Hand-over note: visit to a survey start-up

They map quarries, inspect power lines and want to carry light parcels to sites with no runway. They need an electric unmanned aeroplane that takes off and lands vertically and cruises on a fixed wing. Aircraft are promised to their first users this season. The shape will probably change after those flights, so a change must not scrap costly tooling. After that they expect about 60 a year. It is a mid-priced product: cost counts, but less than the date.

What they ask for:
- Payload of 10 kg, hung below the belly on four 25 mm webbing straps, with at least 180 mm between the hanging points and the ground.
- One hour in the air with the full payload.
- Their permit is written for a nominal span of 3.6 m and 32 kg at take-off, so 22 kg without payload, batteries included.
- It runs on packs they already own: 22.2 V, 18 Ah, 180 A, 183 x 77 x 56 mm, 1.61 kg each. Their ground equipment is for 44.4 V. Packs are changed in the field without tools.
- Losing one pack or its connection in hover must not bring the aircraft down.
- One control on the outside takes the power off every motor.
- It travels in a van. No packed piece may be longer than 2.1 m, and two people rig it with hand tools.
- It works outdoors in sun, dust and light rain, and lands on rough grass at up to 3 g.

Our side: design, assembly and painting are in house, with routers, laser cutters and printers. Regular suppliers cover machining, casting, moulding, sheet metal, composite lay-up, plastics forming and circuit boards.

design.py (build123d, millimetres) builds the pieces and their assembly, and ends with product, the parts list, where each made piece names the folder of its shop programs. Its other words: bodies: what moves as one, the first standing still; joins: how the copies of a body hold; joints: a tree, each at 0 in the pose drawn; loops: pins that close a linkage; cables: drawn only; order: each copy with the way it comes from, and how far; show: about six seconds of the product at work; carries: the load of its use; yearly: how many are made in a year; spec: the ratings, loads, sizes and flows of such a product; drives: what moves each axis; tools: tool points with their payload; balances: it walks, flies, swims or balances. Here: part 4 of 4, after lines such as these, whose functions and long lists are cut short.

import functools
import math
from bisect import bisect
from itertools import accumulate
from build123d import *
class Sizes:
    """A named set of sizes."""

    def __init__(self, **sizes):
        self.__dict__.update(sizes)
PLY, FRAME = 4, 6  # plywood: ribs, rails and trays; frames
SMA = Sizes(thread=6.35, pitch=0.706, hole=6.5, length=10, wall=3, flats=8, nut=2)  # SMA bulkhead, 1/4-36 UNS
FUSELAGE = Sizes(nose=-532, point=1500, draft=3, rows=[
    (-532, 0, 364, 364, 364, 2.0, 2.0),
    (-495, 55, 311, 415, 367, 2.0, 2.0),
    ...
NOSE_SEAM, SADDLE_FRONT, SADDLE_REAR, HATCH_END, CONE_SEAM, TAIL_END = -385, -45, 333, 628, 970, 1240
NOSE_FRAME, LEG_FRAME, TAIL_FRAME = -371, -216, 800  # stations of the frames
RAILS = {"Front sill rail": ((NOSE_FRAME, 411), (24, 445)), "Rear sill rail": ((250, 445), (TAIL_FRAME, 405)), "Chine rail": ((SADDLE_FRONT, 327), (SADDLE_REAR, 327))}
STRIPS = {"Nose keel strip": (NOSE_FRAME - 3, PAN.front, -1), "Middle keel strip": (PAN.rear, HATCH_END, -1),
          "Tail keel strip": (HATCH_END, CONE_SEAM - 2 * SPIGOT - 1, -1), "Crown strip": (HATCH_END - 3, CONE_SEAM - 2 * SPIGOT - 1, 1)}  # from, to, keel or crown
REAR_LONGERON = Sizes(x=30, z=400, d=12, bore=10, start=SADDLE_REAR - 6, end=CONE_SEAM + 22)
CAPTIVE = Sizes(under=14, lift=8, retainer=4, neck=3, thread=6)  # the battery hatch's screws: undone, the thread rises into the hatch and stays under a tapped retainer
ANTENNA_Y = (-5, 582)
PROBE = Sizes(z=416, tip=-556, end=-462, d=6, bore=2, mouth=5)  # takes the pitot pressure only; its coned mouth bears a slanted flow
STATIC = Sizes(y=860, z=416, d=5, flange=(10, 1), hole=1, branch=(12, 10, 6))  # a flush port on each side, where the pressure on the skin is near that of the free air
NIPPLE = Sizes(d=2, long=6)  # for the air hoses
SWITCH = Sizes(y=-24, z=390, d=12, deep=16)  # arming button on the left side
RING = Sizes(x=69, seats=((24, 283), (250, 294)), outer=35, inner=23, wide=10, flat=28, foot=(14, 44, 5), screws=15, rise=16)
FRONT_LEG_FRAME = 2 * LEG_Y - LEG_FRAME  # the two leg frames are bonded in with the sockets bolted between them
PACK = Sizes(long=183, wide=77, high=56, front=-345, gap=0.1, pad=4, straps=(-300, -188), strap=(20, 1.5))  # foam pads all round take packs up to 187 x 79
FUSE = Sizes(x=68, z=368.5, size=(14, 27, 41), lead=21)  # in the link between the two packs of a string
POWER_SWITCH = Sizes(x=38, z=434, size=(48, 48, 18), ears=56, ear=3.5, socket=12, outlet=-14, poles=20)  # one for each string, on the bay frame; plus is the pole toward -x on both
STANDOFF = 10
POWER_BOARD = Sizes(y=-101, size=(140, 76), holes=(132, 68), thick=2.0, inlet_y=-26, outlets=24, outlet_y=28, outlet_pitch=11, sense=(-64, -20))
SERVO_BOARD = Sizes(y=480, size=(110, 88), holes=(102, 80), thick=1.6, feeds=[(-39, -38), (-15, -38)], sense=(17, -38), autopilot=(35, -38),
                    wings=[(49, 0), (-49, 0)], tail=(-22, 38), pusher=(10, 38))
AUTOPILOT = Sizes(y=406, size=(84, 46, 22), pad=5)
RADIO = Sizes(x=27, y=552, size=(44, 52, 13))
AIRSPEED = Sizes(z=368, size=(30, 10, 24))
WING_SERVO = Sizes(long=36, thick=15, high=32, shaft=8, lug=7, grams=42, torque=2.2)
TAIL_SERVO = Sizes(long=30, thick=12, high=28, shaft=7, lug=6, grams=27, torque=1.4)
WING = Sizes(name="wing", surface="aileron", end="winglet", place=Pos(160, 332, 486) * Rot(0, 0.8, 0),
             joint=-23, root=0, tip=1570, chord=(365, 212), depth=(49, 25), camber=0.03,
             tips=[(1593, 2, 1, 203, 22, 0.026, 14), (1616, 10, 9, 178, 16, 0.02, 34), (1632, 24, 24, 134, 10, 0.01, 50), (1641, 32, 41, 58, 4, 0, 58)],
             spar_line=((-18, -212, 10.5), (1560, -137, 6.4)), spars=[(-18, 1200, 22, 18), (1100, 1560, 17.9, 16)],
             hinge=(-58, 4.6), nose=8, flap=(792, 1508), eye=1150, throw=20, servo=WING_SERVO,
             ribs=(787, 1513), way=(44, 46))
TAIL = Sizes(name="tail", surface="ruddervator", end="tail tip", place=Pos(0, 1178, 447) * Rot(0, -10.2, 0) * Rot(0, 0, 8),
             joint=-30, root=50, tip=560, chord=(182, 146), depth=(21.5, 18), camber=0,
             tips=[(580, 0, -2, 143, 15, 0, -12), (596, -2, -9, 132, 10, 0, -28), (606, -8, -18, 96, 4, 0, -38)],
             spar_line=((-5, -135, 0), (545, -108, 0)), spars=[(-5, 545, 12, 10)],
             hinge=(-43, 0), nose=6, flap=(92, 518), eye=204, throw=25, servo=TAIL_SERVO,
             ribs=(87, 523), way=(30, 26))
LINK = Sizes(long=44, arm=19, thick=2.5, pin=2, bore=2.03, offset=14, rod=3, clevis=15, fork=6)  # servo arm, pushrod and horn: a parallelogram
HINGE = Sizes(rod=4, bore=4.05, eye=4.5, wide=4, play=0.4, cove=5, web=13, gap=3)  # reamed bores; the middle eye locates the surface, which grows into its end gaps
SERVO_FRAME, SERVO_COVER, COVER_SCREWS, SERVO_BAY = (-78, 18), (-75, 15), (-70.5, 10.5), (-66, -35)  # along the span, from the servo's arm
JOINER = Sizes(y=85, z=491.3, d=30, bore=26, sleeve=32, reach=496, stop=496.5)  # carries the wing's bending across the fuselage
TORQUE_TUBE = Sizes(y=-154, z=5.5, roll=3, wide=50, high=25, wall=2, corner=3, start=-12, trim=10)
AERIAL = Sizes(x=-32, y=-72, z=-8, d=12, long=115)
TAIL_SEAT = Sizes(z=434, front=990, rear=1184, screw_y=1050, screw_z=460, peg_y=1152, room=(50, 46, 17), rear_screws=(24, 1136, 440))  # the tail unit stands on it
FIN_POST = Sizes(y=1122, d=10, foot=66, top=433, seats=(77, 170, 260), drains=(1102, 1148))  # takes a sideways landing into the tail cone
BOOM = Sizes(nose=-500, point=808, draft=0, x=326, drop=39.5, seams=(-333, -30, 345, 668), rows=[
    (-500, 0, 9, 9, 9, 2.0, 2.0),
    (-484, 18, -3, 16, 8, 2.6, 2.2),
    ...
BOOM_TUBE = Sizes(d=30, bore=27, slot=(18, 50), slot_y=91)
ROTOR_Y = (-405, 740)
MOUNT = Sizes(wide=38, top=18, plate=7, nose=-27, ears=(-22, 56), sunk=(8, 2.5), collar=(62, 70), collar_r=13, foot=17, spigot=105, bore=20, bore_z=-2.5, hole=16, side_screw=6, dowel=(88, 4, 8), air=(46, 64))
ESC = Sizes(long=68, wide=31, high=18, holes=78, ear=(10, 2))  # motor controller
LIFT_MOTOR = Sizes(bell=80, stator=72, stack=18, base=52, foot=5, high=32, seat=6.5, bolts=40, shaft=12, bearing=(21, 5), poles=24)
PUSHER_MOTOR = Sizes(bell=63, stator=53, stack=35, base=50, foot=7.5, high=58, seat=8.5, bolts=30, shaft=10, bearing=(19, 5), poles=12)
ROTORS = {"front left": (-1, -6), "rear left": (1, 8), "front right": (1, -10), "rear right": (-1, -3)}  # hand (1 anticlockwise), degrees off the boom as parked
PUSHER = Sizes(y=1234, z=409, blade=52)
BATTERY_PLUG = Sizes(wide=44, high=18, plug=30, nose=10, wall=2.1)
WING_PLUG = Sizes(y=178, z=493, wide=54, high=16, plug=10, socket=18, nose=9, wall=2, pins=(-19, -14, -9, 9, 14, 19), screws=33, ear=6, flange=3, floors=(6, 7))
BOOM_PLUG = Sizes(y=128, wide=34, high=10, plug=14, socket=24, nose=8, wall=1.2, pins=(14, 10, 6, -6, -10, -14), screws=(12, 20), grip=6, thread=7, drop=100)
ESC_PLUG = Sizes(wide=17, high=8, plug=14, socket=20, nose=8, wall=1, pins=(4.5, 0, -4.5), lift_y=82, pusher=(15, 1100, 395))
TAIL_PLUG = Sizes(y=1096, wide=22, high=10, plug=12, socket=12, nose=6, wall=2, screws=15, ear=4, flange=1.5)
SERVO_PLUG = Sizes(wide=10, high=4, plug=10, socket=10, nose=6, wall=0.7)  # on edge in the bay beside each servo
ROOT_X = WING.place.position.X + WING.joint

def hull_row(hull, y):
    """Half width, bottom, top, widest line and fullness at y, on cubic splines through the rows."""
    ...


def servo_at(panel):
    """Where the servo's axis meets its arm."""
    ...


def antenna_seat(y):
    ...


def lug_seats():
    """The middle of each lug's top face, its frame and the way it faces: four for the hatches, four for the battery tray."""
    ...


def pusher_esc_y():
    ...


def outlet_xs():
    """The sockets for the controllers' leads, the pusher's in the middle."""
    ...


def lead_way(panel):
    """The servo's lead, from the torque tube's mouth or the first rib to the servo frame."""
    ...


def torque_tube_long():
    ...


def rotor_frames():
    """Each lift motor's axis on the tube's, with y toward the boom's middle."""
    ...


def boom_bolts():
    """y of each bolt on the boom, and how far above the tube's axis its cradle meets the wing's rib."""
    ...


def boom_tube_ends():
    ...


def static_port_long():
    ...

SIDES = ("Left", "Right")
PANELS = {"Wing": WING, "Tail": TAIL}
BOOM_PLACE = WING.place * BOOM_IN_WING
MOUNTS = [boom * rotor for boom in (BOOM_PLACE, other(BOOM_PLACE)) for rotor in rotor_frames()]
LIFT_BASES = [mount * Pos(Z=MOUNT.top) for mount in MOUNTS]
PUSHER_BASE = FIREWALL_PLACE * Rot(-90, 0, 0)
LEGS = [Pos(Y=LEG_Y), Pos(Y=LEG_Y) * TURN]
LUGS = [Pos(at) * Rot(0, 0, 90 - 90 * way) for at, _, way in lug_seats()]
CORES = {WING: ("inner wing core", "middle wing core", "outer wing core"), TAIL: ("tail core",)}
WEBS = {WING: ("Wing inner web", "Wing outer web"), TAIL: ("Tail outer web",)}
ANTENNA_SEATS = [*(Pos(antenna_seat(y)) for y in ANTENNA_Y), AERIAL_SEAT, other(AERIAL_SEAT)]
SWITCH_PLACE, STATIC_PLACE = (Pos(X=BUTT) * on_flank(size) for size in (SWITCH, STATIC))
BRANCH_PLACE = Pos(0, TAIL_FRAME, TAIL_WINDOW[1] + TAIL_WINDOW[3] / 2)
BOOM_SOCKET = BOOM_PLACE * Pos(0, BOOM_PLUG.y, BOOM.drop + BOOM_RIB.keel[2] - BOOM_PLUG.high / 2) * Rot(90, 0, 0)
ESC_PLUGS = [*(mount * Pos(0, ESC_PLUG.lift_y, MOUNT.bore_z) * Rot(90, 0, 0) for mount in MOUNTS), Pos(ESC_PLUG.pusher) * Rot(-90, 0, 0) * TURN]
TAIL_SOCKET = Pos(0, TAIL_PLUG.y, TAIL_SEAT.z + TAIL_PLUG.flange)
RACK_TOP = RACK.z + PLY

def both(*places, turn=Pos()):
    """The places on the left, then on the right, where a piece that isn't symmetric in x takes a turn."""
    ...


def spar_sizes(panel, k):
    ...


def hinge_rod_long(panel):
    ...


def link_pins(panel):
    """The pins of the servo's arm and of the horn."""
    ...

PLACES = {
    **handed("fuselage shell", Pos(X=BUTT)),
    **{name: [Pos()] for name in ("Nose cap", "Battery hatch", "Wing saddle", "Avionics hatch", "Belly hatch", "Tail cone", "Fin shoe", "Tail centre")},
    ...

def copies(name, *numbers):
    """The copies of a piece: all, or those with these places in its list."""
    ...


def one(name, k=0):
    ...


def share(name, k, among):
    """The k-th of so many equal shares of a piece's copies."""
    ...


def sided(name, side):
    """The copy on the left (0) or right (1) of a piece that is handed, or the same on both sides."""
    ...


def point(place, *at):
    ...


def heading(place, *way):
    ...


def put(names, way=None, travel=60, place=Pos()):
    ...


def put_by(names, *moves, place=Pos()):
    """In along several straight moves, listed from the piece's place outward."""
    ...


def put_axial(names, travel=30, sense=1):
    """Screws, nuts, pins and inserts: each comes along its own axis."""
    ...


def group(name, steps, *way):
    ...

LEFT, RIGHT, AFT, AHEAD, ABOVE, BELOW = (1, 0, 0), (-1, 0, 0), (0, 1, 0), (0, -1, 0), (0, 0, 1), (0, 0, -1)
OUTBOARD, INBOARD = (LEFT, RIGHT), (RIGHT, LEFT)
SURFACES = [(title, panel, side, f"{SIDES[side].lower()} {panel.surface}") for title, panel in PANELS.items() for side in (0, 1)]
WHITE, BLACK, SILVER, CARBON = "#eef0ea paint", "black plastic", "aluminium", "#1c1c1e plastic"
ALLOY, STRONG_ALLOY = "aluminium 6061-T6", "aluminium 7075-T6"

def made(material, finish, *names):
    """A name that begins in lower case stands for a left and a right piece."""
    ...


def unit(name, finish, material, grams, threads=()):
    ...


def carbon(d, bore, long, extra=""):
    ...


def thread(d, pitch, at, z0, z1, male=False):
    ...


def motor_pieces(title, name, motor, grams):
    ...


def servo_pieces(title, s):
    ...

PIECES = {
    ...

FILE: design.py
    **made(ALLOY, SILVER, "Leg frame", "Front leg frame", "Pin seat", "Ring block", "Boom rib", "Front cradle", "Rear cradle", "Wing latch", "Motor mount"),
    **made(ALLOY, "black anodised aluminium", "Propeller plate"),
    **made(STRONG_ALLOY, SILVER, "Leg socket"), **made(STRONG_ALLOY, "#151515 paint", "Leg"),
    **made("aluminium 5052-H32", SILVER, "Firewall"),
    **made("FR4", "green", "Power board", "Servo board"),
    "Rear longeron": carbon(REAR_LONGERON.d, REAR_LONGERON.bore, REAR_LONGERON.end - REAR_LONGERON.start),
    "Bolt guide": unit("glass fibre tube 10 x 9 x 35", "#c8c88c plastic", "glass fibre", 1),
    "Wing joiner": carbon(JOINER.d, JOINER.bore, 2 * JOINER.reach, ", plies mostly lengthwise"),
    "Fuselage sleeve": carbon(JOINER.sleeve, JOINER.d + 0.1, 2 * ROOT_X - 2), "Wing sleeve": carbon(JOINER.sleeve, JOINER.d + 0.1, JOINER.reach + 5 - ROOT_X),
    "Torque tube": unit(f"carbon fibre rectangular tube {TORQUE_TUBE.wide} x {TORQUE_TUBE.high} x {TORQUE_TUBE.wall}, {torque_tube_long():g} long, plies at +45 and -45 degrees", CARBON, "carbon fibre", 147),
    "Wing spar": carbon(*spar_sizes(WING, 0)), "Outer wing spar": carbon(*spar_sizes(WING, 1)), "Tail spar": carbon(*spar_sizes(TAIL, 0)),
    **{f"{title} hinge rod": carbon(HINGE.rod, 0, hinge_rod_long(panel)) for title, panel in PANELS.items()},
    "Pushrod": carbon(LINK.rod, 0, LINK.long - 18), "Fin post": carbon(FIN_POST.d, 0, FIN_POST.top - FIN_POST.foot),
    "Boom tube": carbon(BOOM_TUBE.d, BOOM_TUBE.bore, boom_tube_ends()[1] - boom_tube_ends()[0], ", drilled and slotted to order"),
    **motor_pieces("Lift", "brushless outrunner motor 7218, 180 KV, 44.4 V, 3 kW, sensorless, two shielded ball bearings", LIFT_MOTOR, (55, 300, 6, 175)),
    **motor_pieces("Pusher", "brushless outrunner motor 5335, 190 KV, 44.4 V, 2.6 kW, sensorless, two shielded ball bearings", PUSHER_MOTOR, (70, 350, 5, 230)),
    "Clockwise propeller": unit("carbon propeller 25 x 8 inch, clockwise", "#46434a plastic", "carbon fibre", 76),
    "Anticlockwise propeller": unit("carbon propeller 25 x 8 inch, anticlockwise", "#46434a plastic", "carbon fibre", 76),
    "Pusher propeller": unit("carbon pusher propeller 19 x 12 inch", CARBON, "carbon fibre", 95),
    "Motor controller": unit("brushless motor controller 52 V 80 A, 120 A peak, potted, with propeller brake and supply current limit, bullet connectors on its phases", "#202226 paint", "aluminium", 85),

    **servo_pieces("Wing", WING_SERVO), **servo_pieces("Tail", TAIL_SERVO),
    "Clevis": unit("clevis for 3 mm rod, 2 mm pin", SILVER, "aluminium", 1),
    "Clevis pin": unit("headed clevis pin 2 x 7.4, grooved for an E-clip", "stainless steel", "stainless steel", 0.2),
    "Battery": unit("semi-solid lithium polymer battery 6S 22.2 V 18 Ah, 180 A, 270 A peak, with protection board and thermistor", "#24407a plastic", "lithium cells", 1610),
    "Battery fuse": unit("fuse 58 V 175 A in an insulated in-line holder", BLACK, "PA6", 24),
    "Power switch": unit("solid-state battery switch 60 V 200 A, 350 A peak, with pre-charge, QS10 socket and a fused 5 A outlet that stays live and reports the button's contact", "#202226 paint", "aluminium", 70),
    "Battery plug": unit("anti-spark plug QS10-S, keyed, 180 A, 400 A peak", BLACK, "PA6", 30),
    "Boom socket": unit("surface-mount socket, keyed, 4 x 100 A and 4 signal contacts", "#d8a818 plastic", "PA6", 14),
    "Boom plug": unit("cable plug, keyed and latching, 4 x 100 A and 4 signal contacts", "#d8a818 plastic", "PA6", 12),
    **{f"Controller {half}": unit(f"cable {half}, keyed and latching, 2 x 90 A and 2 signal contacts", "#d8a818 plastic", "PA6", 5) for half in ("socket", "plug")},
    **{f"Servo {half}": unit(f"servo {half}, keyed and latching, 3 x 5 A", BLACK, "PA6", 0.5) for half in ("socket", "plug")},
    "Battery pad": unit("self-adhesive foam pad 4 x 34 x 84", "black foam", "foam", 0.7),
    "Float bush": unit("flanged spacer bush 4.5 x 3.2 x 4, flange 8, for floating connectors", "stainless steel", "stainless steel", 0.5),
    "Hatch screw": unit("captive knurled thumb screw M4x18 with reduced shank, thread 6 long with nylon locking patch", "#303238 paint", "stainless steel", 7,
                        [thread(4, 0.7, (0, 0), -CAPTIVE.lift - CAPTIVE.retainer, -CAPTIVE.lift - CAPTIVE.retainer - CAPTIVE.thread, True)]),
    "Battery strap": {**unit("hook and loop battery strap 20 x 600", "black fabric", "fabric", 16), "flexible": True},
    "Autopilot": unit("autopilot 5 V 2.5 W with three inertial units, barometer, compass and 14 outputs", "#303238 paint", "aluminium", 90),
    "Damping pad": unit("self-adhesive damping foam pad 15 x 15 x 5", "black foam", "foam", 0.4),
    "Chafe strip": unit("self-adhesive foam tape 4 x 12 x 92", "black foam", "foam", 0.3),
    "Boom edge trim": unit("rubber edge trim for a slot 18 x 50", "black rubber", "rubber EPDM", 0.8),
    "Firewall edge trim": unit("rubber edge trim for a slot 12 x 26", "black rubber", "rubber EPDM", 0.3),
    "Torque tube trim": unit("rubber edge trim for an opening 46 x 21", "black rubber", "rubber EPDM", 1.5),
    "Satellite receiver": unit("dual-antenna satellite receiver 5 V 1.5 W", "#303238 paint", "aluminium", 45),
    "Telemetry radio": unit("telemetry and control radio 900 MHz 5 V 5 W", "#8a8d92 paint", "aluminium", 45),
    "Airspeed sensor": unit("digital differential airspeed sensor 5 V 0.1 W", BLACK, "ABS", 8),
    "Airspeed probe": unit("pitot tube 6 x 94 with coned mouth", "stainless steel", "stainless steel", 9),
    "Static port": unit("flush static port 5, flange 10, for 2 mm hose", SILVER, "aluminium", 0.4), "Hose branch": unit("Y piece for 2 mm hose", "white plastic", "PA6", 0.7),
    "Stub antenna": unit("helical satellite antenna 30 x 60, SMA", BLACK, "ABS", 22, [thread(SMA.thread, SMA.pitch, (0, 0), SMA.nut + 0.3, 8)]),
    "Radio aerial": unit("rod aerial 900 MHz 12 x 115, SMA", BLACK, "TPU", 15, [thread(SMA.thread, SMA.pitch, (0, 0), SMA.nut + 0.3, 8)]),
    "Antenna jack": unit("SMA bulkhead jack", "gold", "brass", 4, [thread(SMA.thread, SMA.pitch, (0, 0), 0, SMA.length, True)]),
    "Jack nut": unit("SMA bulkhead nut 1/4-36, hexagon 8, 2 thick", "gold", "brass", 0.4, [thread(SMA.thread, SMA.pitch, (0, 0), 0, SMA.nut)]),
    "Arming button": unit("sealed latching push button 12 mm, two poles, 24 V 2 A", BLACK, "PA6", 8, [thread(SWITCH.d, 1, (0, 0), 0, -10, True)]),
    "Button nut": unit("thin panel nut M12x1, hexagon 14, 2 thick, brass", "brass", "brass", 1, [thread(SWITCH.d, 1, (0, 0), 0, 2)]),
    "Wing socket": unit("floating blind-mate panel socket, flanged, keyed, 4 x 100 A and 6 x 5 A", "#d8a818 plastic", "PA6", 28),
    "Wing plug": unit("blind-mate panel plug, flanged, keyed, 4 x 100 A and 6 x 5 A", "#d8a818 plastic", "PA6", 26),
    "Tail socket": unit("panel socket, flanged, keyed, 6 x 5 A", "#2c7a3c plastic", "PA6", 4), "Tail plug": unit("cable plug, keyed and latching, 6 x 5 A", "#2c7a3c plastic", "PA6", 4),
    "Thumb screw": unit("knurled thumb screw M4x10 with nylon locking patch, anodised", "#6e3a3a paint", "aluminium", 3, [thread(4, 0.7, (0, 0), 0, -10, True)]),
    "Standoff": unit("hexagon standoff M3 x 10, female-female, 5.5 across flats, brass", "brass", "brass", 1.76, [thread(3, 0.5, (0, 0), end, STANDOFF / 2) for end in (0, STANDOFF)]),
    **{name: {"bought": standard} for name, standard in {
        "Lug screw, locking patch": "ISO7380 M4x12", "Ring screw, thread lock": "ISO7380 M4x30", "Latch screw, thread lock": "ISO7380 M4x10", "Leg screw": "ISO7380 M5x25", "Tail screw, locking patch": "ISO7380 M5x35",
        "Rear tail screw, locking patch": "ISO7380 M4x12", "Switch screw": "TAPPING 2.9x9.5", "Mount dowel": "ISO2338 4x8",
        "Standoff screw, thread lock": "ISO7380 M3x8", "Board screw, thread lock": "ISO7380 M3x6", "Pod screw, thread lock": "ISO7380 M3x8",
        "Socket bolt": "ISO4762 M5x50", "Boom bolt, thread lock": "ISO4762 M5x20", "Motor screw, thread lock": "ISO7380 M4x10", "Controller screw, thread lock": "ISO4762 M3x6",
        "Firewall screw, thread lock": "ISO4762 M3x8", "Propeller screw, thread lock": "ISO4762 M3x18", "Pusher screw, thread lock": "ISO4762 M3x25",
        "Tray screw": "TAPPING 2.9x13", "Servo screw": "TAPPING 2.2x6.5", "Cover screw": "TAPPING 2.2x9.5", "Screw retainer": "INSERT M4x4",
        "Wing socket screw": "TAPPING 2.9x13", "Wing plug screw": "TAPPING 2.9x9.5", "Tail socket screw": "TAPPING 2.2x6.5", "Boom socket screw, thread lock": "ISO4762 M3x12",
        "Lock nut": "ISO7040 M5", "Socket washer": "ISO7089 M5", "Insert M3": "INSERT M3x6", "Insert M4": "INSERT M4x8", "Insert M5": "INSERT M5x10",
        "Wing pin": "ISO2338 8x40", "Tail peg": "ISO2338 8x20", "Clevis clip": "DIN6799 1.5"}.items()}}


# ---------------------------------------------------------------- what moves

def propeller(k):
    hands = [hand for hand, _ in ROTORS.values()]
    return one("Anticlockwise propeller" if hands[k] > 0 else "Clockwise propeller", hands[:k].count(hands[k]))


BODIES, JOINTS, LOOPS, DRIVES = {"airframe": []}, [], [], []
for k, (corner, (hand, _)) in enumerate(ROTORS.items()):
    rotor = f"{corner} rotor"
    BODIES[rotor] = [one("Lift motor rotor", k), propeller(k), one("Propeller plate", k), *share("Propeller screw, thread lock", k, 4)]
    JOINTS.append({"name": rotor, "type": "hinge", "on": "airframe", "moves": rotor, "at": point(LIFT_BASES[k], 0, 0, 0), "axis": heading(LIFT_BASES[k], 0, 0, hand)})
    DRIVES.append({"joint": rotor, "by": [one("Lift motor stator", k), one("Lift motor rotor", k)], "rated": 3.2, "peak": 5, "speed": 6 * 6600})
BODIES["pusher"] = [one("Pusher motor rotor"), one("Pusher propeller"), one("Propeller plate", 4), *copies("Pusher screw, thread lock")]
JOINTS.append({"name": "pusher", "type": "hinge", "on": "airframe", "moves": "pusher", "at": point(PUSHER_BASE, 0, 0, 0), "axis": heading(PUSHER_BASE, 0, 0, -1)})
DRIVES.append({"joint": "pusher", "by": [one("Pusher motor stator"), one("Pusher motor rotor")], "rated": 3.4, "peak": 6, "speed": 6 * 7200})
for k, (title, panel, side, surface) in enumerate(SURFACES):
    arm, link = f"{surface} servo", f"{surface} pushrod"
    first, second = (both(pin)[side] for pin in link_pins(panel))
    hinge = {"type": "hinge", "axis": heading(first, 1, 0, 0), "range": [-panel.throw, panel.throw]}
    BODIES[arm] = [one(f"{title} servo arm", side)]
    BODIES[link] = [one("Pushrod", k), *(copy for part in ("Clevis", "Clevis pin", "Clevis clip") for copy in share(part, k, 4))]
    BODIES[surface] = [sided(f"{part} {panel.surface}", side) for part in ("inner", "outer")]
    JOINTS += [{"name": arm, "on": "airframe", "moves": arm, "at": point(first, 0, 0, LINK.arm), **hinge},
               {"name": link, "on": arm, "moves": link, "at": point(first, 0, 0, 0), **hinge},
               {"name": surface, "on": "airframe", "moves": surface, "at": point(second, 0, 0, LINK.arm), **hinge}]
    LOOPS.append({"between": [link, surface], "at": point(second, 0, 0, 0), "axis": hinge["axis"]})
    DRIVES.append({"joint": arm, "by": [one(f"{title} servo", side), *BODIES[arm]], "rated": round(panel.servo.torque / 2, 1), "peak": panel.servo.torque, "speed": 400})


# ---------------------------------------------------------------- bonded and pressed joints

def join(word, piece, *others):
    return [[piece, mate, word] for mate in others]


FRAMES = {PLACES[name][0].position.Y: one(name) for name in PLACES if name.endswith(" frame") and "servo" not in name}
RING_FRAMES, REAR_FRAMES = [FRAMES[y] for y, _ in RING.seats], [FRAMES[y] for y in (SADDLE_REAR, HATCH_END, TAIL_FRAME)]
# "press": the inserts are melted in, and a socket's contacts grip their plug. "glue": pads, strips, fuses, receiver and radio stick by foam tape. "tie": hook and loop
JOINS = [
    *join("glue", sided("fuselage shell", 0), sided("fuselage shell", 1)),
    *join("glue", one("Wing saddle"), one("Bay frame"), *RING_FRAMES, one("Fuselage sleeve"), *copies("Pin seat")),
    *join("glue", one("Tail cone"), *copies("Rear longeron"), one("Fin shoe"), one("Fin post"), one("Tail peg")),
    *join("glue", one("Fin shoe"), one("Fin post")), *join("glue", one("Firewall"), one("Firewall edge trim")),
    *join("press", one("Tail cone"), one("Insert M5"), *copies("Insert M3"), *copies("Insert M4", 12, 13)),
    *join("press", one("Wing saddle"), *copies("Insert M4", 8, 9)),
    *join("glue", one("Nose cap"), one("Airspeed probe")), *join("glue", one("Nose frame"), one("Airspeed sensor")), *join("glue", one("Tail frame"), one("Hose branch")),
    *join("glue", one("Battery tray"), *copies("Battery stop")), *join("press", one("Battery hatch"), *copies("Screw retainer")),
    *([*pair, "press"] for name in ("Wing", "Boom", "Controller", "Tail", "Servo") for pair in zip(copies(f"{name} socket"), copies(f"{name} plug"))),
    *join("glue", one("Leg frame"), *copies("Chafe strip", 0, 2)), *join("glue", one("Front leg frame"), *copies("Chafe strip", 1, 3)),
    *(pair for strap in copies("Battery strap") for pair in join("tie", strap, one("Battery tray"), *share("Battery", 1, 2))),
    *join("glue", one("Avionics tray"), *copies("Damping pad"), one("Satellite receiver"), one("Telemetry radio")),
    *join("glue", one("Autopilot"), *copies("Damping pad"))]
for k, lug in enumerate(copies("Frame lug")):
    JOINS += join("glue", lug, FRAMES[lug_seats()[k][1]]) + join("press", lug, one("Insert M4", k))
for k, mount in enumerate(copies("Motor mount")):
    JOINS += join("press", mount, one("Mount dowel", k))
for side in (0, 1):
    shell, root, tube = sided("fuselage shell", side), sided("wing root", side), one("Boom tube", side)
    JOINS += join("glue", shell, *FRAMES.values(), one("Nose cap"), one("Tail cone"), one("Wing saddle"), one("Static port", side), *map(one, STRIPS))
    for name, ((y0, _), (y1, _)) in RAILS.items():
        JOINS += join("glue", one(name, side), shell, *(copy for y, copy in FRAMES.items() if y0 <= y <= y1))
    JOINS += join("glue", one("Sleeve web", side), *RING_FRAMES, one("Fuselage sleeve")) + join("glue", one("Belly hatch"), sided("ring rail", side))
    JOINS += join("glue", one("Leg", side), one("Leg shoe", side)) + join("glue", one("Battery stop", side), *share("Battery pad", side, 2))
    JOINS += join("press", one("Power switch", side), one("Battery plug", side))
    JOINS += join("glue", one("Rear longeron", side), *REAR_FRAMES, *copies("Tray rail"))
    JOINS += [[ring_block, ring_frame, "glue"] for ring_block, ring_frame in zip(share("Ring block", side, 2), RING_FRAMES)]
    JOINS += join("glue", root, *(one(f"Wing {name}", side) for name in ("spar", "sleeve", "pin"))) + join("press", root, one("Insert M4", 10 + side))
    JOINS += join("glue", one("Boom rib", side), one("Wing spar", side), one("Wing sleeve", side), sided("wing upper skin", side), sided("wing lower skin", side))
    JOINS += join("glue", one("Torque tube", side), root, one("Boom rib", side), sided(CORES[WING][0], side), one("Torque tube trim", side))
    JOINS += join("glue", one("Wing sleeve", side), sided(CORES[WING][0], side), one("Joiner stop", side)) + join("glue", one("Wing spar", side), one("Outer wing spar", side))
    JOINS += join("glue", one("Tail centre"), one("Tail spar", side)) + join("glue", one("Battery fuse", side), one("Battery", 2 + side))
    JOINS += join("glue", tube, one("Boom edge trim", side), *share("Motor mount", side, 2), *share("Bolt guide", side, 2), *(sided(name, side) for name in ("Front fairing", "pylon", "Rear fairing", "Front cradle", "Rear cradle")))
for k, (title, panel, side, surface) in enumerate(SURFACES):
    ribs = [one(f"{title} rib {n + 1}", side) for n in range(len(panel.ribs))]
    upper, lower, servo_seat = (sided(f"{panel.name} {name}", side) for name in ("upper skin", "lower skin", "servo frame"))
    root = sided("wing root", side) if panel is WING else one("Tail centre")
    cores = [sided(name, side) for name in CORES[panel]]
    for skin_copy in (upper, lower):
        JOINS += join("glue", skin_copy, root, *ribs, *cores, servo_seat, sided(panel.end, side), *(one(part, side) for part in WEBS[panel]))
    JOINS += join("glue", upper, lower) + join("glue", one(f"{title} spar", side), servo_seat, *cores) + join("glue", *BODIES[surface])
    JOINS += [[rib_copy, one(f"{title} spar" if x < panel.spars[0][1] else "Outer wing spar", side), "glue"] for rib_copy, x in zip(ribs, panel.ribs)]
    JOINS += join("glue", one(f"{title} hinge rod", side), *ribs) + join("glue", one("Pushrod", k), *share("Clevis", k, 4)) + join("glue", servo_seat, one("Servo socket", k))


# ---------------------------------------------------------------- order of assembly

def with_insert(name, piece, inserts, *way):
    return group(name, [put(piece), *put_axial(inserts, 15)], *way)


def lug_steps(*numbers):
    return [step for k in numbers for step in with_insert(f"lug {k + 1}", one("Frame lug", k), copies("Insert M4", k), AFT, 20, LUGS[k])]


def tray_steps(tray, board, k):
    return [put(one(tray)), *put_axial(share("Standoff", k, 2)), *put_axial(share("Standoff screw, thread lock", k, 2)), put(one(board), ABOVE), *put_axial(share("Board screw, thread lock", k, 2))]


def motor_steps(title, k, screws):
    motor = [one(f"{title} motor {part}", k) for part in ("base", "stator", "rotor")] + copies(f"{title} motor bearing", 2 * k, 2 * k + 1)
    return [put(motor, ABOVE, 40, PLACES[f"{title} motor base"][k]), *put_axial(screws, 12)]


def controller_plug_steps(k, *way):
    """The pair is pushed together outside, on the leads' slack, and goes in ahead of the controller."""
    return group(f"controller plug {k + 1}", [put(one("Controller socket", k)), *put_axial(copies("Controller plug", k), 12)], *way)


def panel_steps(k):
    """From the spar's ribs to the linkage."""
    title, panel, side, surface = SURFACES[k]
    at, spar, name = both(panel.place)[side], PLACES[f"{title} spar"][side], panel.name
    on_spar = [(x, one(f"{title} rib {n + 1}", side)) for n, x in enumerate(panel.ribs)] + [(servo_at(panel).X, sided(f"{name} servo frame", side))]
    if panel is WING:
        on_spar += [(panel.spars[0][1], one("Outer wing spar", side))]
    steps = [put(piece, ABOVE, panel.tip + 60 - x, spar) for x, piece in sorted(on_spar)]
    if panel is WING:
        steps += group(f"{SIDES[side]} sleeve", [put(one("Wing sleeve", side)), *put_axial(copies("Joiner stop", side), 10)], INBOARD[side], 400)
    steps += [put_by(one("Servo socket", k), (0, 0, SERVO_PLUG.socket + 2), (-30, 0, 0), place=PLACES["Servo socket"][k]),
              put([one(part, side) for part in WEBS[panel]], AFT, 80, at),
              put([sided(part, side) for part in CORES[panel]], ABOVE, 60, at), put(sided(f"{name} lower skin", side), BELOW, 60, at), put(sided(f"{name} upper skin", side), ABOVE, 60, at)]
    inner, outer = BODIES[surface]
    steps += group(surface, [put(inner), put(outer, OUTBOARD[side], 30, at)], AFT, 90, at)
    steps += [*put_axial([one(f"{title} hinge rod", side)], hinge_rod_long(panel) + 80), put(sided(panel.end, side), OUTBOARD[side], 30, at),
              put([one(f"{title} servo", side), one(f"{title} servo arm", side)], BELOW, 50, at), *put_axial(share("Servo screw", k, 4)),
              put_by(one("Servo plug", k), (0, 0, SERVO_PLUG.nose + 2), (-30, 0, 0), place=PLACES["Servo plug"][k]),
              put(sided(f"{name} servo cover", side), BELOW, 40, at), *put_axial(share("Cover screw", k, 4))]
    fore, aft = share("Clevis", k, 4)
    steps += group(f"{surface} link", [put(one("Pushrod", k)), put(fore, AHEAD, 20, at), put(aft, AFT, 20, at)], BELOW, 30, at)
    return [*steps, *put_axial(share("Clevis pin", k, 4), 12, -1), put(share("Clevis clip", k, 4), BELOW, 8, at)]


def boom_steps(side):
    at = both(BOOM_PLACE)[side]
    steps = [put(one("Boom tube", side))]
    steps += group(f"{SIDES[side]} pylon", [put(sided("pylon", side)), put([one(f"{end} cradle", side) for end in ("Front", "Rear")], ABOVE, 80, at)], AHEAD, 720, at)
    steps += [put(one("Front fairing", side), AHEAD, 340, at), put(one("Rear fairing", side), AFT, 360, at), put(one("Boom edge trim", side), ABOVE, 60, at),
              put(share("Bolt guide", side, 2), BELOW, 50, at)]
    for k, end in enumerate(("Front", "Rear"), 2 * side):
        steps += group(f"lift drive {k + 1}", [put(one("Motor mount", k)), *motor_steps("Lift", k, share("Motor screw, thread lock", k, 5))], AHEAD, 60, MOUNTS[k])
        steps += [*put_axial(copies("Mount dowel", k)), *controller_plug_steps(k, AHEAD, 60, MOUNTS[k]),
                  put(one("Motor controller", k), BELOW, 40, at), *put_axial(share("Controller screw, thread lock", k, 5), 12),
                  put(one(f"{end} pod", side), AHEAD, 130, MOUNTS[k]), *put_axial(share("Pod screw, thread lock", k, 4))]
    return steps


def wing_steps(side):
    at, out = both(WING.place)[side], OUTBOARD[side]
    steps = [put(sided("wing root", side)), *put_axial(copies("Insert M4", 10 + side), 15), put([one("Wing pin", side), one("Wing plug", side)], INBOARD[side]),
             *put_axial(share("Wing plug screw", side, 2)), put(one("Torque tube", side), out, 40, at), put(one("Boom rib", side), out, 30, at),
             *put_axial(copies("Torque tube trim", side), 20), *put_axial(copies("Wing spar", side), BOOM.x + 60), *panel_steps(side)]
    steps += [put(one("Boom socket", side), BELOW, 30, at), *put_axial(share("Boom socket screw, thread lock", side, 2)), *put_axial(copies("Boom plug", side), 12)]
    steps += [*group(f"{SIDES[side]} boom", boom_steps(side), BELOW, BOOM_PLUG.drop, at), *put_axial(share("Boom bolt, thread lock", side, 2), 80)]
    steps += [put(one("Wing latch", side), ABOVE, 20, at), *put_axial(copies("Latch screw, thread lock", side))]
    return [*group(f"{SIDES[side]} wing", steps, out, 400), *put_axial(copies("Thumb screw", side))]


def jack_step(k):
    return put_by(one("Antenna jack", k), (0, 0, -12.5), (-60 if k == 2 else 60, 0, 0), (0, 0, 100), place=ANTENNA_SEATS[k])


# The leads are drawn in before skins and shells close, and the bonded airframe is filled and painted as one
ORDER = [
    put(one("Avionics frame")), put(copies("Rear longeron"), AFT, 30), *(put(piece, AFT, 650) for piece in (*copies("Tray rail"), *REAR_FRAMES[1:])),
    put([one("Rear sill rail"), one("Chine rail")], LEFT, 40),
    *group("ring frames", [put(RING_FRAMES[1]), put(copies("Sleeve web"), AHEAD, 20), put(RING_FRAMES[0], AHEAD, 20), put(copies("Ring block"), AHEAD, 40)], RIGHT, 40),
    put(one("Bay frame"), RIGHT, 40), put(one("Front sill rail"), LEFT, 40), put([one(f"{name} frame") for name in ("Leg", "Front leg", "Nose")], RIGHT, 40),
    put([one(name, 1) for name in RAILS], RIGHT, 40), *lug_steps(*range(2, len(LUGS))),
    *(put(one(name), (0, 0, up), 30) for name, (*_, up) in STRIPS.items()),
    *group("saddle", [put(one("Wing saddle")), *put_axial(copies("Pin seat")), *put_axial(copies("Insert M4", 8, 9), 15),
                      *put_axial(copies("Wing socket")), *put_axial(copies("Float bush")), *put_axial(copies("Wing socket screw")),
                      *put_axial(copies("Antenna jack", 0), 30, -1), jack_step(2), jack_step(3), *put_axial(copies("Jack nut", 0, 2, 3), 15),
                      *put_axial([one("Stub antenna"), *copies("Radio aerial")], 15)], ABOVE, 180), put(one("Fuselage sleeve"), LEFT, 290),
    *group("tail cone", [put(one("Tail cone")), put(one("Fin shoe"), BELOW, 30), *put_axial(copies("Fin post"), 400),
                         *put_axial([one("Insert M5"), *copies("Insert M4", 12, 13), *copies("Insert M3"), one("Tail peg"), one("Tail socket")]), *put_axial(copies("Tail socket screw"))], AFT, 70),
    put_by(one("Hose branch"), (0, 0, -2), (0, 30, 0)),
    *group("left shell", [put(sided("fuselage shell", 0)), *put_axial(copies("Arming button")), *put_axial(copies("Button nut")), *put_axial(copies("Static port", 0), 15, -1)], LEFT, 160),
    *group("nose", [put(one("Nose cap")), *put_axial(copies("Airspeed probe"), 110)], RIGHT, 240),
    *group("right shell", [put(sided("fuselage shell", 1)), *put_axial(copies("Static port", 1), 15, -1)], RIGHT, 160),
    *(put_by(one("Leg socket", side), (-28, 0, 48), (0, 0, 240), place=leg) for side, leg in enumerate(LEGS)),
    *put_axial(copies("Socket bolt"), 55), *put_axial(copies("Socket washer"), 12), *put_axial(copies("Lock nut", 0, 1, 2, 3), 12),
    *(put(one(name, side), (1, 0, 0), 70, leg) for name in ("Leg", "Leg shoe") for side, leg in enumerate(PLACES["Leg"])),
    *put_axial(copies("Leg screw")), *put_axial(copies("Lock nut", 4, 5, 6, 7), 12),
    put(one("Belly hatch"), BELOW, 80), put([sided("ring rail", side) for side in (0, 1)], BELOW), put(copies("Payload ring"), BELOW), *put_axial(copies("Ring screw, thread lock"), 45),
    *group("battery tray", [*tray_steps("Battery tray", "Power board", 0), put(copies("Battery stop"), ABOVE), put(copies("Battery pad"), ABOVE, 100)], ABOVE, 240),
    *put_axial(copies("Lug screw, locking patch", 2, 3, 4, 5)), put(copies("Power switch"), AHEAD, 30), *put_axial(copies("Switch screw")),
    *group("avionics tray", [*tray_steps("Avionics tray", "Servo board", 1), put([*copies("Damping pad"), one("Satellite receiver"), one("Telemetry radio")], ABOVE),
                             put(one("Autopilot"), ABOVE)], ABOVE, 120), *put_axial(copies("Tray screw")),
    put(one("Airspeed sensor"), ABOVE, 160), *lug_steps(0, 1),
    *controller_plug_steps(4, AFT, 170),
    *group("pusher drive", [put(one("Firewall")), put(one("Firewall edge trim"), AFT, 15), *motor_steps("Pusher", 0, share("Motor screw, thread lock", 4, 5)), put(one("Motor controller", 4), ABOVE, 70),
                            *put_axial(share("Controller screw, thread lock", 4, 5), 10)], AFT, 120), *put_axial(copies("Firewall screw, thread lock"), 12),
    *put_axial(copies("Tail plug"), 12), *group("tail", [put(one("Tail centre")), *put_axial(copies("Tail spar"), 80), *panel_steps(2), *panel_steps(3)], ABOVE, 80), *put_axial(copies("Tail screw, locking patch") + copies("Rear tail screw, locking patch"), 45),
    put(one("Wing joiner"), LEFT, 660), *wing_steps(0), *wing_steps(1),
    put(copies("Chafe strip"), ABOVE, 200), *(put(pack, ABOVE, 220) for pack in copies("Battery")), {"put": copies("Battery strap"), "in_place": "threaded"},
    put(copies("Battery fuse"), ABOVE, 180), put(copies("Battery plug"), AHEAD, 15),
    *group("battery hatch", [put(one("Battery hatch")), *put_axial(copies("Screw retainer"), 15), *put_axial(copies("Hatch screw"))], ABOVE, 80),
    *group("avionics hatch", [put(one("Avionics hatch")), *put_axial(copies("Antenna jack", 1), 30, -1), *put_axial(copies("Jack nut", 1), 15), *put_axial(copies("Stub antenna", 1), 15)], ABOVE, 80),
    *put_axial(copies("Lug screw, locking patch", 0, 1)),
    *put_axial([*map(propeller, range(4)), one("Pusher propeller")]), *put_axial(copies("Propeller plate")), *put_axial(copies("Propeller screw, thread lock") + copies("Pusher screw, thread lock"))]


# ---------------------------------------------------------------- harness

RED, DARK, GREY, COAX = "red rubber", "black rubber", "grey rubber", "#b08a5a plastic"
AWG8, AWG12, AWG14, LOOM, LEAD, THIN, WIRE, HOSE = 6.3, 4.5, 3.5, 5, 3, 2.5, 1.4, 3  # over the insulation
# Slack lies in loose coils: 100 in each half of a boom, for lowering the boom or drawing a controller's plug out of its mount, and 200 ahead of the tail cone, for drawing the firewall
BOOM_SLACK = Sizes(r=10.5, turns=4.25, spread=32, ends=(12, 135))  # ends: beyond the bolt's guide, and short of the motor's axis
PUSHER_SLACK = Sizes(r=17, turns=3, spread=38, z=375, ends=(TAIL_FRAME + 15, CONE_SEAM - 35))


def cable(d, finish, *line, hand=1):
    """A lead along a line of corners, each rounded as widely as five diameters; hand -1 lays it on the right side."""
    at = [Vector(hand * x, y, z) for x, y, z in line]
    runs = [b - a for a, b in zip(at, at[1:])]
    through, bends = [(at[0], runs[0])], [0, *(max(math.tan(math.radians(a.get_angle(b) / 2)), 0.05) for a, b in zip(runs, runs[1:])), 0]
    for k, (a, b) in enumerate(zip(runs, runs[1:]), 1):
        room = bends[k] * min(a.length / (bends[k - 1] + bends[k]), b.length / (bends[k] + bends[k + 1]))
        reach = min(5 * d * max(bends[k], 0.5), room)
        through += [(at[k] - a.normalized() * reach, a), (at[k] + b.normalized() * reach, b)]
    through.append((at[-1], runs[-1]))
    apart = [stop for stop, after in zip(through, through[1:]) if (after[0] - stop[0]).length > 0.5] + through[-1:]
    return {"d": d, "finish": finish, "through": [["airframe", point(Pos(), *p), heading(Pos(), *way)] for p, way in apart]}


def within(place, *line):
    return [(place * Pos(*corner)).position for corner in line]


def off_board(name, board, at, z):
    """From a pad straight up to a height."""
    top = PLACES[name][0].position.Z + board.thick
    return [(at[0], board.y + at[1], height) for height in (top, z)]


def from_power(at, z):
    return off_board("Power board", POWER_BOARD, at, z)


def from_servo(at, z):
    return off_board("Servo board", SERVO_BOARD, at, z)


def coil(slack, y0, y1, start, z=0):
    """Corners, eight to a turn, of a loose coil along y that starts at an angle from x."""
    r, steps = slack.r / math.cos(math.pi / 8), round(8 * slack.turns)
    angles = [math.radians(start - 45 * k) for k in range(steps + 1)]
    return [(r * math.cos(a), y0 + (y1 - y0) * k / steps, z + r * math.sin(a)) for k, a in enumerate(angles)]


def into_boom(n):
    """From the n-th pin of the wing's plug through the torque tube, and down beside the rib's keel to the boom's socket."""
    beside, lane, turn = ((14, 172, 156), (11, 176, 157), (9, 180.5, 157), (14, 187.5, 163), (12.5, 191.5, 164), (10.5, 195.5, 165))[n]
    pin, back = BOOM_PLUG.pins[n], BOOM_PLUG.y + BOOM_PLUG.socket
    high, low = 51, (BOOM_PLACE.inverse() * BOOM_SOCKET).position.Z
    start = [(ROOT_X + WING_PLUG.plug + run, WING_PLUG.y + WING_PLUG.pins[n], WING_PLUG.z) for run in (0, 40)]
    return [*start, *within(BOOM_PLACE, (-100, lane, high), (beside, lane, high), (beside, lane, low), (pin, turn, low), (pin, back, low))]


def along_boom(n):
    """From the n-th pin of the boom's plug through the tube's slot and past the bolt's guide to the front or rear controller's socket."""
    k, place = divmod(n, 3)
    way, guide, slack = 2 * k - 1, boom_bolts()[k][0], BOOM_SLACK
    pin, back, z = BOOM_PLUG.pins[n], BOOM_PLUG.y - BOOM_PLUG.plug, (BOOM_PLACE.inverse() * BOOM_SOCKET).position.Z
    angle = 180 * k + (1 - place) * slack.spread
    beside = lambda y: (slack.r * math.cos(math.radians(angle)), y, slack.r * math.sin(math.radians(angle)))
    across = (1.3, -2.2, -5.7)[place]  # the rear controller's leads turn round in the slot
    dives = [[(pin, 110, z), (5.7, 92, z), (5.7, 76, 3)], [(pin, 110, z), (6.5, 101, z), (5.7, 82, 0)], [(pin, 107, z), (5.7, 88, -4)]]
    slot = [(pin, 110, z), (across, 96, z), (across, 77, z), (across, 77, -7), (across, 110, -7), (across - 1, 150, (-8, -4, 0)[place])] if k else dives[place]
    socket = [(rotor_frames()[k] * Pos(ESC_PLUG.pins[place], ESC_PLUG.lift_y + ESC_PLUG.socket + run, MOUNT.bore_z)).position for run in (8, 0)]
    return within(BOOM_PLACE, (pin, back, z), *slot, beside(guide - way * (40 if k else 10)),
                  *coil(slack, guide + way * slack.ends[0], ROTOR_Y[k] - way * slack.ends[1], angle), *socket)


def supply(flipped=False):
    """A controller's three leads: plus, signal and minus."""
    return [(AWG12, RED), (THIN, GREY), (AWG12, DARK)][::-1 if flipped else 1]


def three_wires(line, hand):
    """Minus, plus and signal, one above the other."""
    return [cable(WIRE, colour, *(Vector(corner) + (0, 0, k * WIRE) for corner in line), hand=hand) for k, colour in enumerate((DARK, RED, "orange rubber"), -1)]


def servo_lead(panel, hand, *start):
    """The panel's lead as far as the servo's socket, and the servo's own, folded in the bay."""
    *ways, face = lead_way(panel)
    along = lambda x, y=0: face + (x - SERVO_FRAME[0], y, 0)
    socket, plug, case = SERVO_BAY[0] - SERVO_PLUG.socket, SERVO_BAY[0] + SERVO_PLUG.plug, -3 - panel.servo.high
    fold = [along(plug), along(plug + 5), along(plug + 5, 17), along(plug + 15, 17), along(plug + 15), along(case)]
    return [*three_wires([*start, *within(panel.place, *ways, along(SERVO_FRAME[0] - 8), along(socket))], hand), *three_wires(within(panel.place, *fold), hand)]


def tail_slack(hand):
    """Once round the tail's plug, so that the tail lifts 80 before the plug is pulled."""
    turn = [(TAIL_PLUG.wide / 2, 0), (17, 0), (17, 14), (-20, 14), (-20, -20), (23, -20)]
    return [*((x, TAIL_PLUG.y + hand * y, TAIL_SEAT.z + 10) for x, y in turn), (23, TAIL_PLUG.y - 4, TAIL_SEAT.z + 13), *within(TAIL.place, (45, lead_way(TAIL)[0].Y, 0))]

def harness():
    pack_end, top, plug = PACK.front + PACK.long, RACK_TOP + RADIO.size[2], WING_PLUG
    pilot_top, socket_x = RACK_TOP + AUTOPILOT.pad + AUTOPILOT.size[2], ROOT_X - plug.socket
    switch, switch_face = POWER_SWITCH, SADDLE_FRONT - FRAME / 2 - POWER_SWITCH.size[2]
    switch_y, plug_end = switch_face + switch.size[2] / 2, switch_face - BATTERY_PLUG.plug
    esc_front, leads = PUSHER.y + pusher_esc_y() - (ESC.long - 1) / 2, []
    for hand in (1, -1):
        lay = functools.partial(cable, hand=hand)
        for pole, colour, (x, z) in ((-1, RED, (14, 425)), (1, DARK, (8, 362))):  # from the packs to their plug, and from the switch to the board
            pad_x, pin_x = (switch.x + way * pole * switch.poles / 2 for way in (1, hand))
            plug_z, outlet_z = switch.z + switch.socket, switch.z + switch.outlet
            # The board has plus toward its middle, so the right switch's pair crosses on its way down, plus under minus
            rise, crossing = (outlet_z, []) if hand > 0 else (outlet_z if pole > 0 else 380, [(pin_x, switch_face - 21, outlet_z)])
            leads += [lay(AWG8, colour, (x, pack_end, z), (x, pack_end + 21, z), (pin_x, plug_end - 21, plug_z), (pin_x, plug_end, plug_z)),
                      lay(AWG8, colour, *from_power((pad_x, POWER_BOARD.inlet_y), rise), *crossing, (pin_x, switch_face, outlet_z))]
        button = within(SWITCH_PLACE, *((0, 0, -SWITCH.deep - run) for run in (0, 12)))
        button = [corner + (0, 1.5 * hand, 0) for corner in button]
        leads += [cable(THIN, DARK, *button, (70, -24, 394), *([] if hand > 0 else [(-50, -24, 394)]), (hand * 58, -38, 394), (hand * 58, switch_y, 394), (hand * 58, switch_y, switch.z - switch.size[1] / 2)),
                  cable(4, RED, *((hand * 34, y, z) for y, z in ((switch_y, switch.z + switch.size[1] / 2), (switch_y, 478), (-25, 478), (10, 452), (SADDLE_REAR, 448))),
                        *from_servo(SERVO_BOARD.feeds[hand > 0], 452)[::-1])]
        for z, way in ((FUSE.z, -1), (FUSE.z + FUSE.size[2], 1)):  # two packs in series through their fuse
            leads.append(lay(AWG8, RED, (FUSE.x, pack_end, z + way * FUSE.lead), (FUSE.x, pack_end + FUSE.lead, z + way * FUSE.lead), (FUSE.x, pack_end + FUSE.lead, z)))
        pads = [x + side * POWER_BOARD.outlet_pitch / 2 for x in outlet_xs()[3:] for side in (-1, 1)]
        for n, (d, colour) in enumerate(2 * supply(hand < 0)):  # the front controller's, then the rear one's
            leads += [lay(d, colour, *into_boom(n)), lay(d, colour, *along_boom(n))]
            if d == AWG12:
                x, y = pads.pop(0), plug.y + plug.pins[n]
                leads.append(lay(d, colour, *from_power((x, POWER_BOARD.outlet_y), 386), (x, y - 60, 386), (78, y, 420), (78, y, plug.z), (socket_x, y, plug.z)))
        leads += [lay(LOOM, GREY, *from_servo(SERVO_BOARD.wings[0], 456), (44, SADDLE_REAR, 458), (38, 250, 474), (38, plug.y, plug.z), (socket_x, plug.y, plug.z)),
                  *servo_lead(WING, hand, (ROOT_X + plug.plug, plug.y, plug.z - 4), *within(WING.place, (20, TORQUE_TUBE.y, 0.5), (200, lead_way(WING)[0].Y, 0.5))),
                  *servo_lead(TAIL, hand, *tail_slack(hand))]
        jack = within(WING.place, *((x, AERIAL.y, AERIAL.z + z) for x, z in ((AERIAL.x, SMA.wall + 5), (AERIAL.x, 18.5), (-100, 18.5))))
        leads += [cable(THIN, COAX, *((hand * p.X, p.Y, p.Z) for p in jack), (hand * 36, SADDLE_REAR, 472), *((4 * hand - 16, y, z) for y, z in ((500, 466), (535, 464), (535, top)))),
                  lay(LEAD, DARK, (37, 420, pilot_top), (37, 420, 461), (37, 535, 461), (37, 535, top))]  # to the receiver and the radio
        port = within(STATIC_PLACE, *((0, 0, -static_port_long() - run) for run in (0, 10)))
        leads.append(lay(HOSE, "clear", *port, *within(BRANCH_PLACE, (22, 44, -3), (STATIC.branch[0] / 4, 28, -3), (STATIC.branch[0] / 4, STATIC.branch[1] / 2 + NIPPLE.long, -3))))
    for place, (d, colour) in enumerate(supply()):  # to the pusher's controller
        x, pin, slack = (place - 1) * POWER_BOARD.outlet_pitch / 2, ESC_PLUG.pins[place], PUSHER_SLACK
        start = [*from_power((x, POWER_BOARD.outlet_y), 380), (x, -36, 378), (x / 2 - 60, 10, 360), (x / 2 - 60, 262, 358), (x / 2 - 30, SADDLE_REAR, 355), (x, HATCH_END, 362)] if x else [
            *from_servo(SERVO_BOARD.pusher, 442), (18, 600, 430), (12, 645, 424), (0, 720, 364)]
        turns = coil(slack, *slack.ends, 270 + (place - 1) * slack.spread, slack.z)
        straight = [Vector(turns[0]) - (0, 50, 0), *turns, Vector(turns[-1]) + (0, 18, 0)]
        socket, back = (within(ESC_PLUGS[4], *((pin, 0, z) for z in run)) for run in ((-ESC_PLUG.socket - 15, -ESC_PLUG.socket), (ESC_PLUG.plug, ESC_PLUG.plug + 14)))
        leads += [cable(d, colour, *start, *straight, (x, CONE_SEAM + 6, 373), *socket),
                  cable(d, colour, *back, (7 - pin, esc_front - 5, back[0].Z), (7 - pin, esc_front, back[0].Z))]
    for mount in MOUNTS:
        end, rim, low, high = sum(MOUNT.ears) / 2 - (ESC.long - 1) / 2, -LIFT_MOTOR.base / 2, -3, MOUNT.top + LIFT_MOTOR.foot / 2
        leads += [cable(d, colour, *within(mount, *((pin, y, MOUNT.bore_z) for y in (ESC_PLUG.lift_y - ESC_PLUG.plug, end + ESC.long - 1)))) for pin, (d, colour) in zip(ESC_PLUG.pins, supply())]
        leads += [cable(AWG14, DARK, *within(mount, (x, end, low), (x, rim - 12.5, low), (x, rim - 12.5, high), (x, rim, high))) for x in (-4, 0, 4)]
    leads += [cable(AWG14, DARK, (ESC.wide / 2, 1195 - 5 * k, 391), (29, 1195 - 5 * k, 397 + 4 * k), (24, PUSHER.y + PUSHER_MOTOR.foot + 1.5, PUSHER.z + 5 * (k - 1))) for k in range(3)]
    sensor_y, sensor_top = PLACES["Airspeed sensor"][0].position.Y, AIRSPEED.z + AIRSPEED.size[2]
    front_jack, rear_jack = (antenna_seat(y) - (0, 0, SMA.wall + 5) for y in ANTENNA_Y)
    return leads + [
        cable(LEAD, GREY, *from_power(POWER_BOARD.sense, 376), (-64, 260, 376), (-20, SADDLE_REAR, 462), *from_servo(SERVO_BOARD.sense, 460)[::-1]),
        cable(LEAD, GREY, *from_servo(SERVO_BOARD.autopilot, 437), (SERVO_BOARD.autopilot[0], AUTOPILOT.y + AUTOPILOT.size[1] / 2, 437)),
        cable(LOOM, GREY, *from_servo(SERVO_BOARD.tail, 448), (-22, 600, 431), (-20, 640, 424), (-12, TAIL_FRAME, 423), (-12, CONE_SEAM + 10, 421), (0, 1040, 408), (0, TAIL_PLUG.y, 408), (TAIL_SOCKET * Pos(Z=-TAIL_PLUG.socket)).position),
        cable(THIN, COAX, (12, 560, top), (12, 560, 452), (12, 470, 456), (-5, 470, 456), (-5, 550, 448), (0, rear_jack.Y, 446), rear_jack),  # a loop lets the hatch lift off
        cable(THIN, COAX, (26, 532, top), (26, 532, 464), (22, SADDLE_REAR, 468), (22, 40, 468), (0, front_jack.Y, 480), front_jack),
        cable(HOSE, "clear", (0, PROBE.end + NIPPLE.long, PROBE.z), (0, -420, PROBE.z), (4, sensor_y, PROBE.z), (4, sensor_y, sensor_top)),  # pitot
        cable(HOSE, "clear", *within(BRANCH_PLACE, *((0, -STATIC.branch[1] / 2 - NIPPLE.long - run, -3) for run in (0, 60))), (-32, 640, 428), (-32, 610, 430), (-58, 560, 438), (-58, 400, 438), (-12, SADDLE_REAR, 454),
              (-16, 10, 460), (-18, -40, 478), (-24, -70, 478), (-94, -140, 446), (-94, LEG_FRAME, 436), (-92, FRONT_LEG_FRAME, 433), (-86, -335, 424), (-70, sensor_y, 427), (-4, sensor_y, 427), (-4, sensor_y, sensor_top)),  # static
        cable(THIN, GREY, (11, sensor_y, sensor_top), (11, sensor_y, 427), (70, sensor_y, 427), (86, -335, 424), (92, FRONT_LEG_FRAME, 433), (94, LEG_FRAME, 436), (94, -140, 446), (24, -70, 478), (18, -40, 478),
              (16, 10, 460), (12, SADDLE_REAR, 456), (10, 395, 456), (10, 395, pilot_top))]  # beside the packs, so that they lift out


LIFT = [f"{corner} rotor" for corner in ROTORS]
PAYLOAD_Y = (RING.seats[0][0] + RING.seats[1][0]) / 2


def surfaces(*shares):
    return {f"{surface} servo": part * panel.throw for (_, panel, _, surface), part in zip(SURFACES, shares)}


product = {
    "name": "VTOL fixed-wing UAV, 3.6 m span",
    "yearly": 60,
    "pieces": PIECES,
    "bodies": BODIES,
    "joins": JOINS,
    "joints": JOINTS,
    "loops": LOOPS,
    "drives": DRIVES,
    "balances": True,
    # The load is slung from the four rings; its point is given on the hatch between them
    "tools": [{"on": one("Belly hatch"), "at": point(Pos(), 0, PAYLOAD_Y, hull_row(FUSELAGE, PAYLOAD_Y)[1]), "payload_kg": 10}],
    "carries": [{"on": copies("Payload ring"), "newtons": 98}],
    # 44.4 V: two strings, each of two 6S 18 Ah packs, a 175 A fuse, 8 AWG leads, a QS10-S plug (the disconnect) and a power switch, joined on the power board
    #   144 A in hover, which one string bears alone; each controller limits its supply to 80 A, so 400 A for seconds at most, 200 A a string
    #   four lift controllers, 36 A each in hover: an 80 A fuse, an XT90 and a 12 AWG pair through wing plug, boom plug and controller plug; three 14 AWG phases, 94 A at 5 N m
    #   pusher controller, 22 A in cruise: an 80 A fuse, an XT90 and a 12 AWG pair down the fuselage to a controller plug; three 14 AWG phases through the firewall, 119 A at 6 N m
    #   servo board, 3 A at most: a fused 5 A pair from each string, ahead of its switch, with the signal of the button's contact in the same lead; the power board's current and voltage signals come on a lead of their own
    # 7.4 V, 5 A, four times, from the servo board: one regulator for each servo (ailerons 3.5 A at stall, ruddervators 2.2 A), by the wing looms and the tail loom to a plug beside each servo
    # 5 V, 3 A, twice, from the servo board: the autopilot, which feeds the satellite receiver, the radio and the airspeed sensor
    # Stop: each pole of the arming button holds one power switch on, by a lead of its own. Released, it takes the supply off all five controllers;
    #   one failed contact, lead or switch leaves the other string flying. The remote's motor stop works through the autopilot,
    #   which also stops all five drives when both contacts are open, in case a switch sticks
    # The controllers sense and brake the rotors through the phases, so there are no encoder or brake leads
    "cables": harness(),
    "order": ORDER,
    "show": [{"move": {name: 720 for name in LIFT}, "seconds": 1.5, "steady": True},
             {"move": {**{name: 1440 for name in LIFT}, "pusher": 720}, "seconds": 1.5, "steady": True},
             {"move": {"pusher": 1260, **surfaces(1, -1, 1, 1)}, "seconds": 1, "steady": True},
             {"move": {"pusher": 1980, **surfaces(-1, 1, -1, -1)}, "seconds": 1.3, "steady": True},
             {"move": {"pusher": 2520, **surfaces(0, 0, 0, 0)}, "seconds": 1, "steady": True}],
    # 22 kg is an estimate: the 32 kg at take-off less the 10 kg of payload. The pieces come to 24.7 kg, the leads to about 1 kg more, so it lifts off at 35.7 kg
    # 1070 W is the cruise at that mass. Of 1598 Wh, 80 % are used: 210 Wh for take-off and landing, the rest for the hour
    "spec": {"size": [3600, None, None], "grams": 22000, "volts": 44.4, "watts": 1070, "run_hours": 1}}
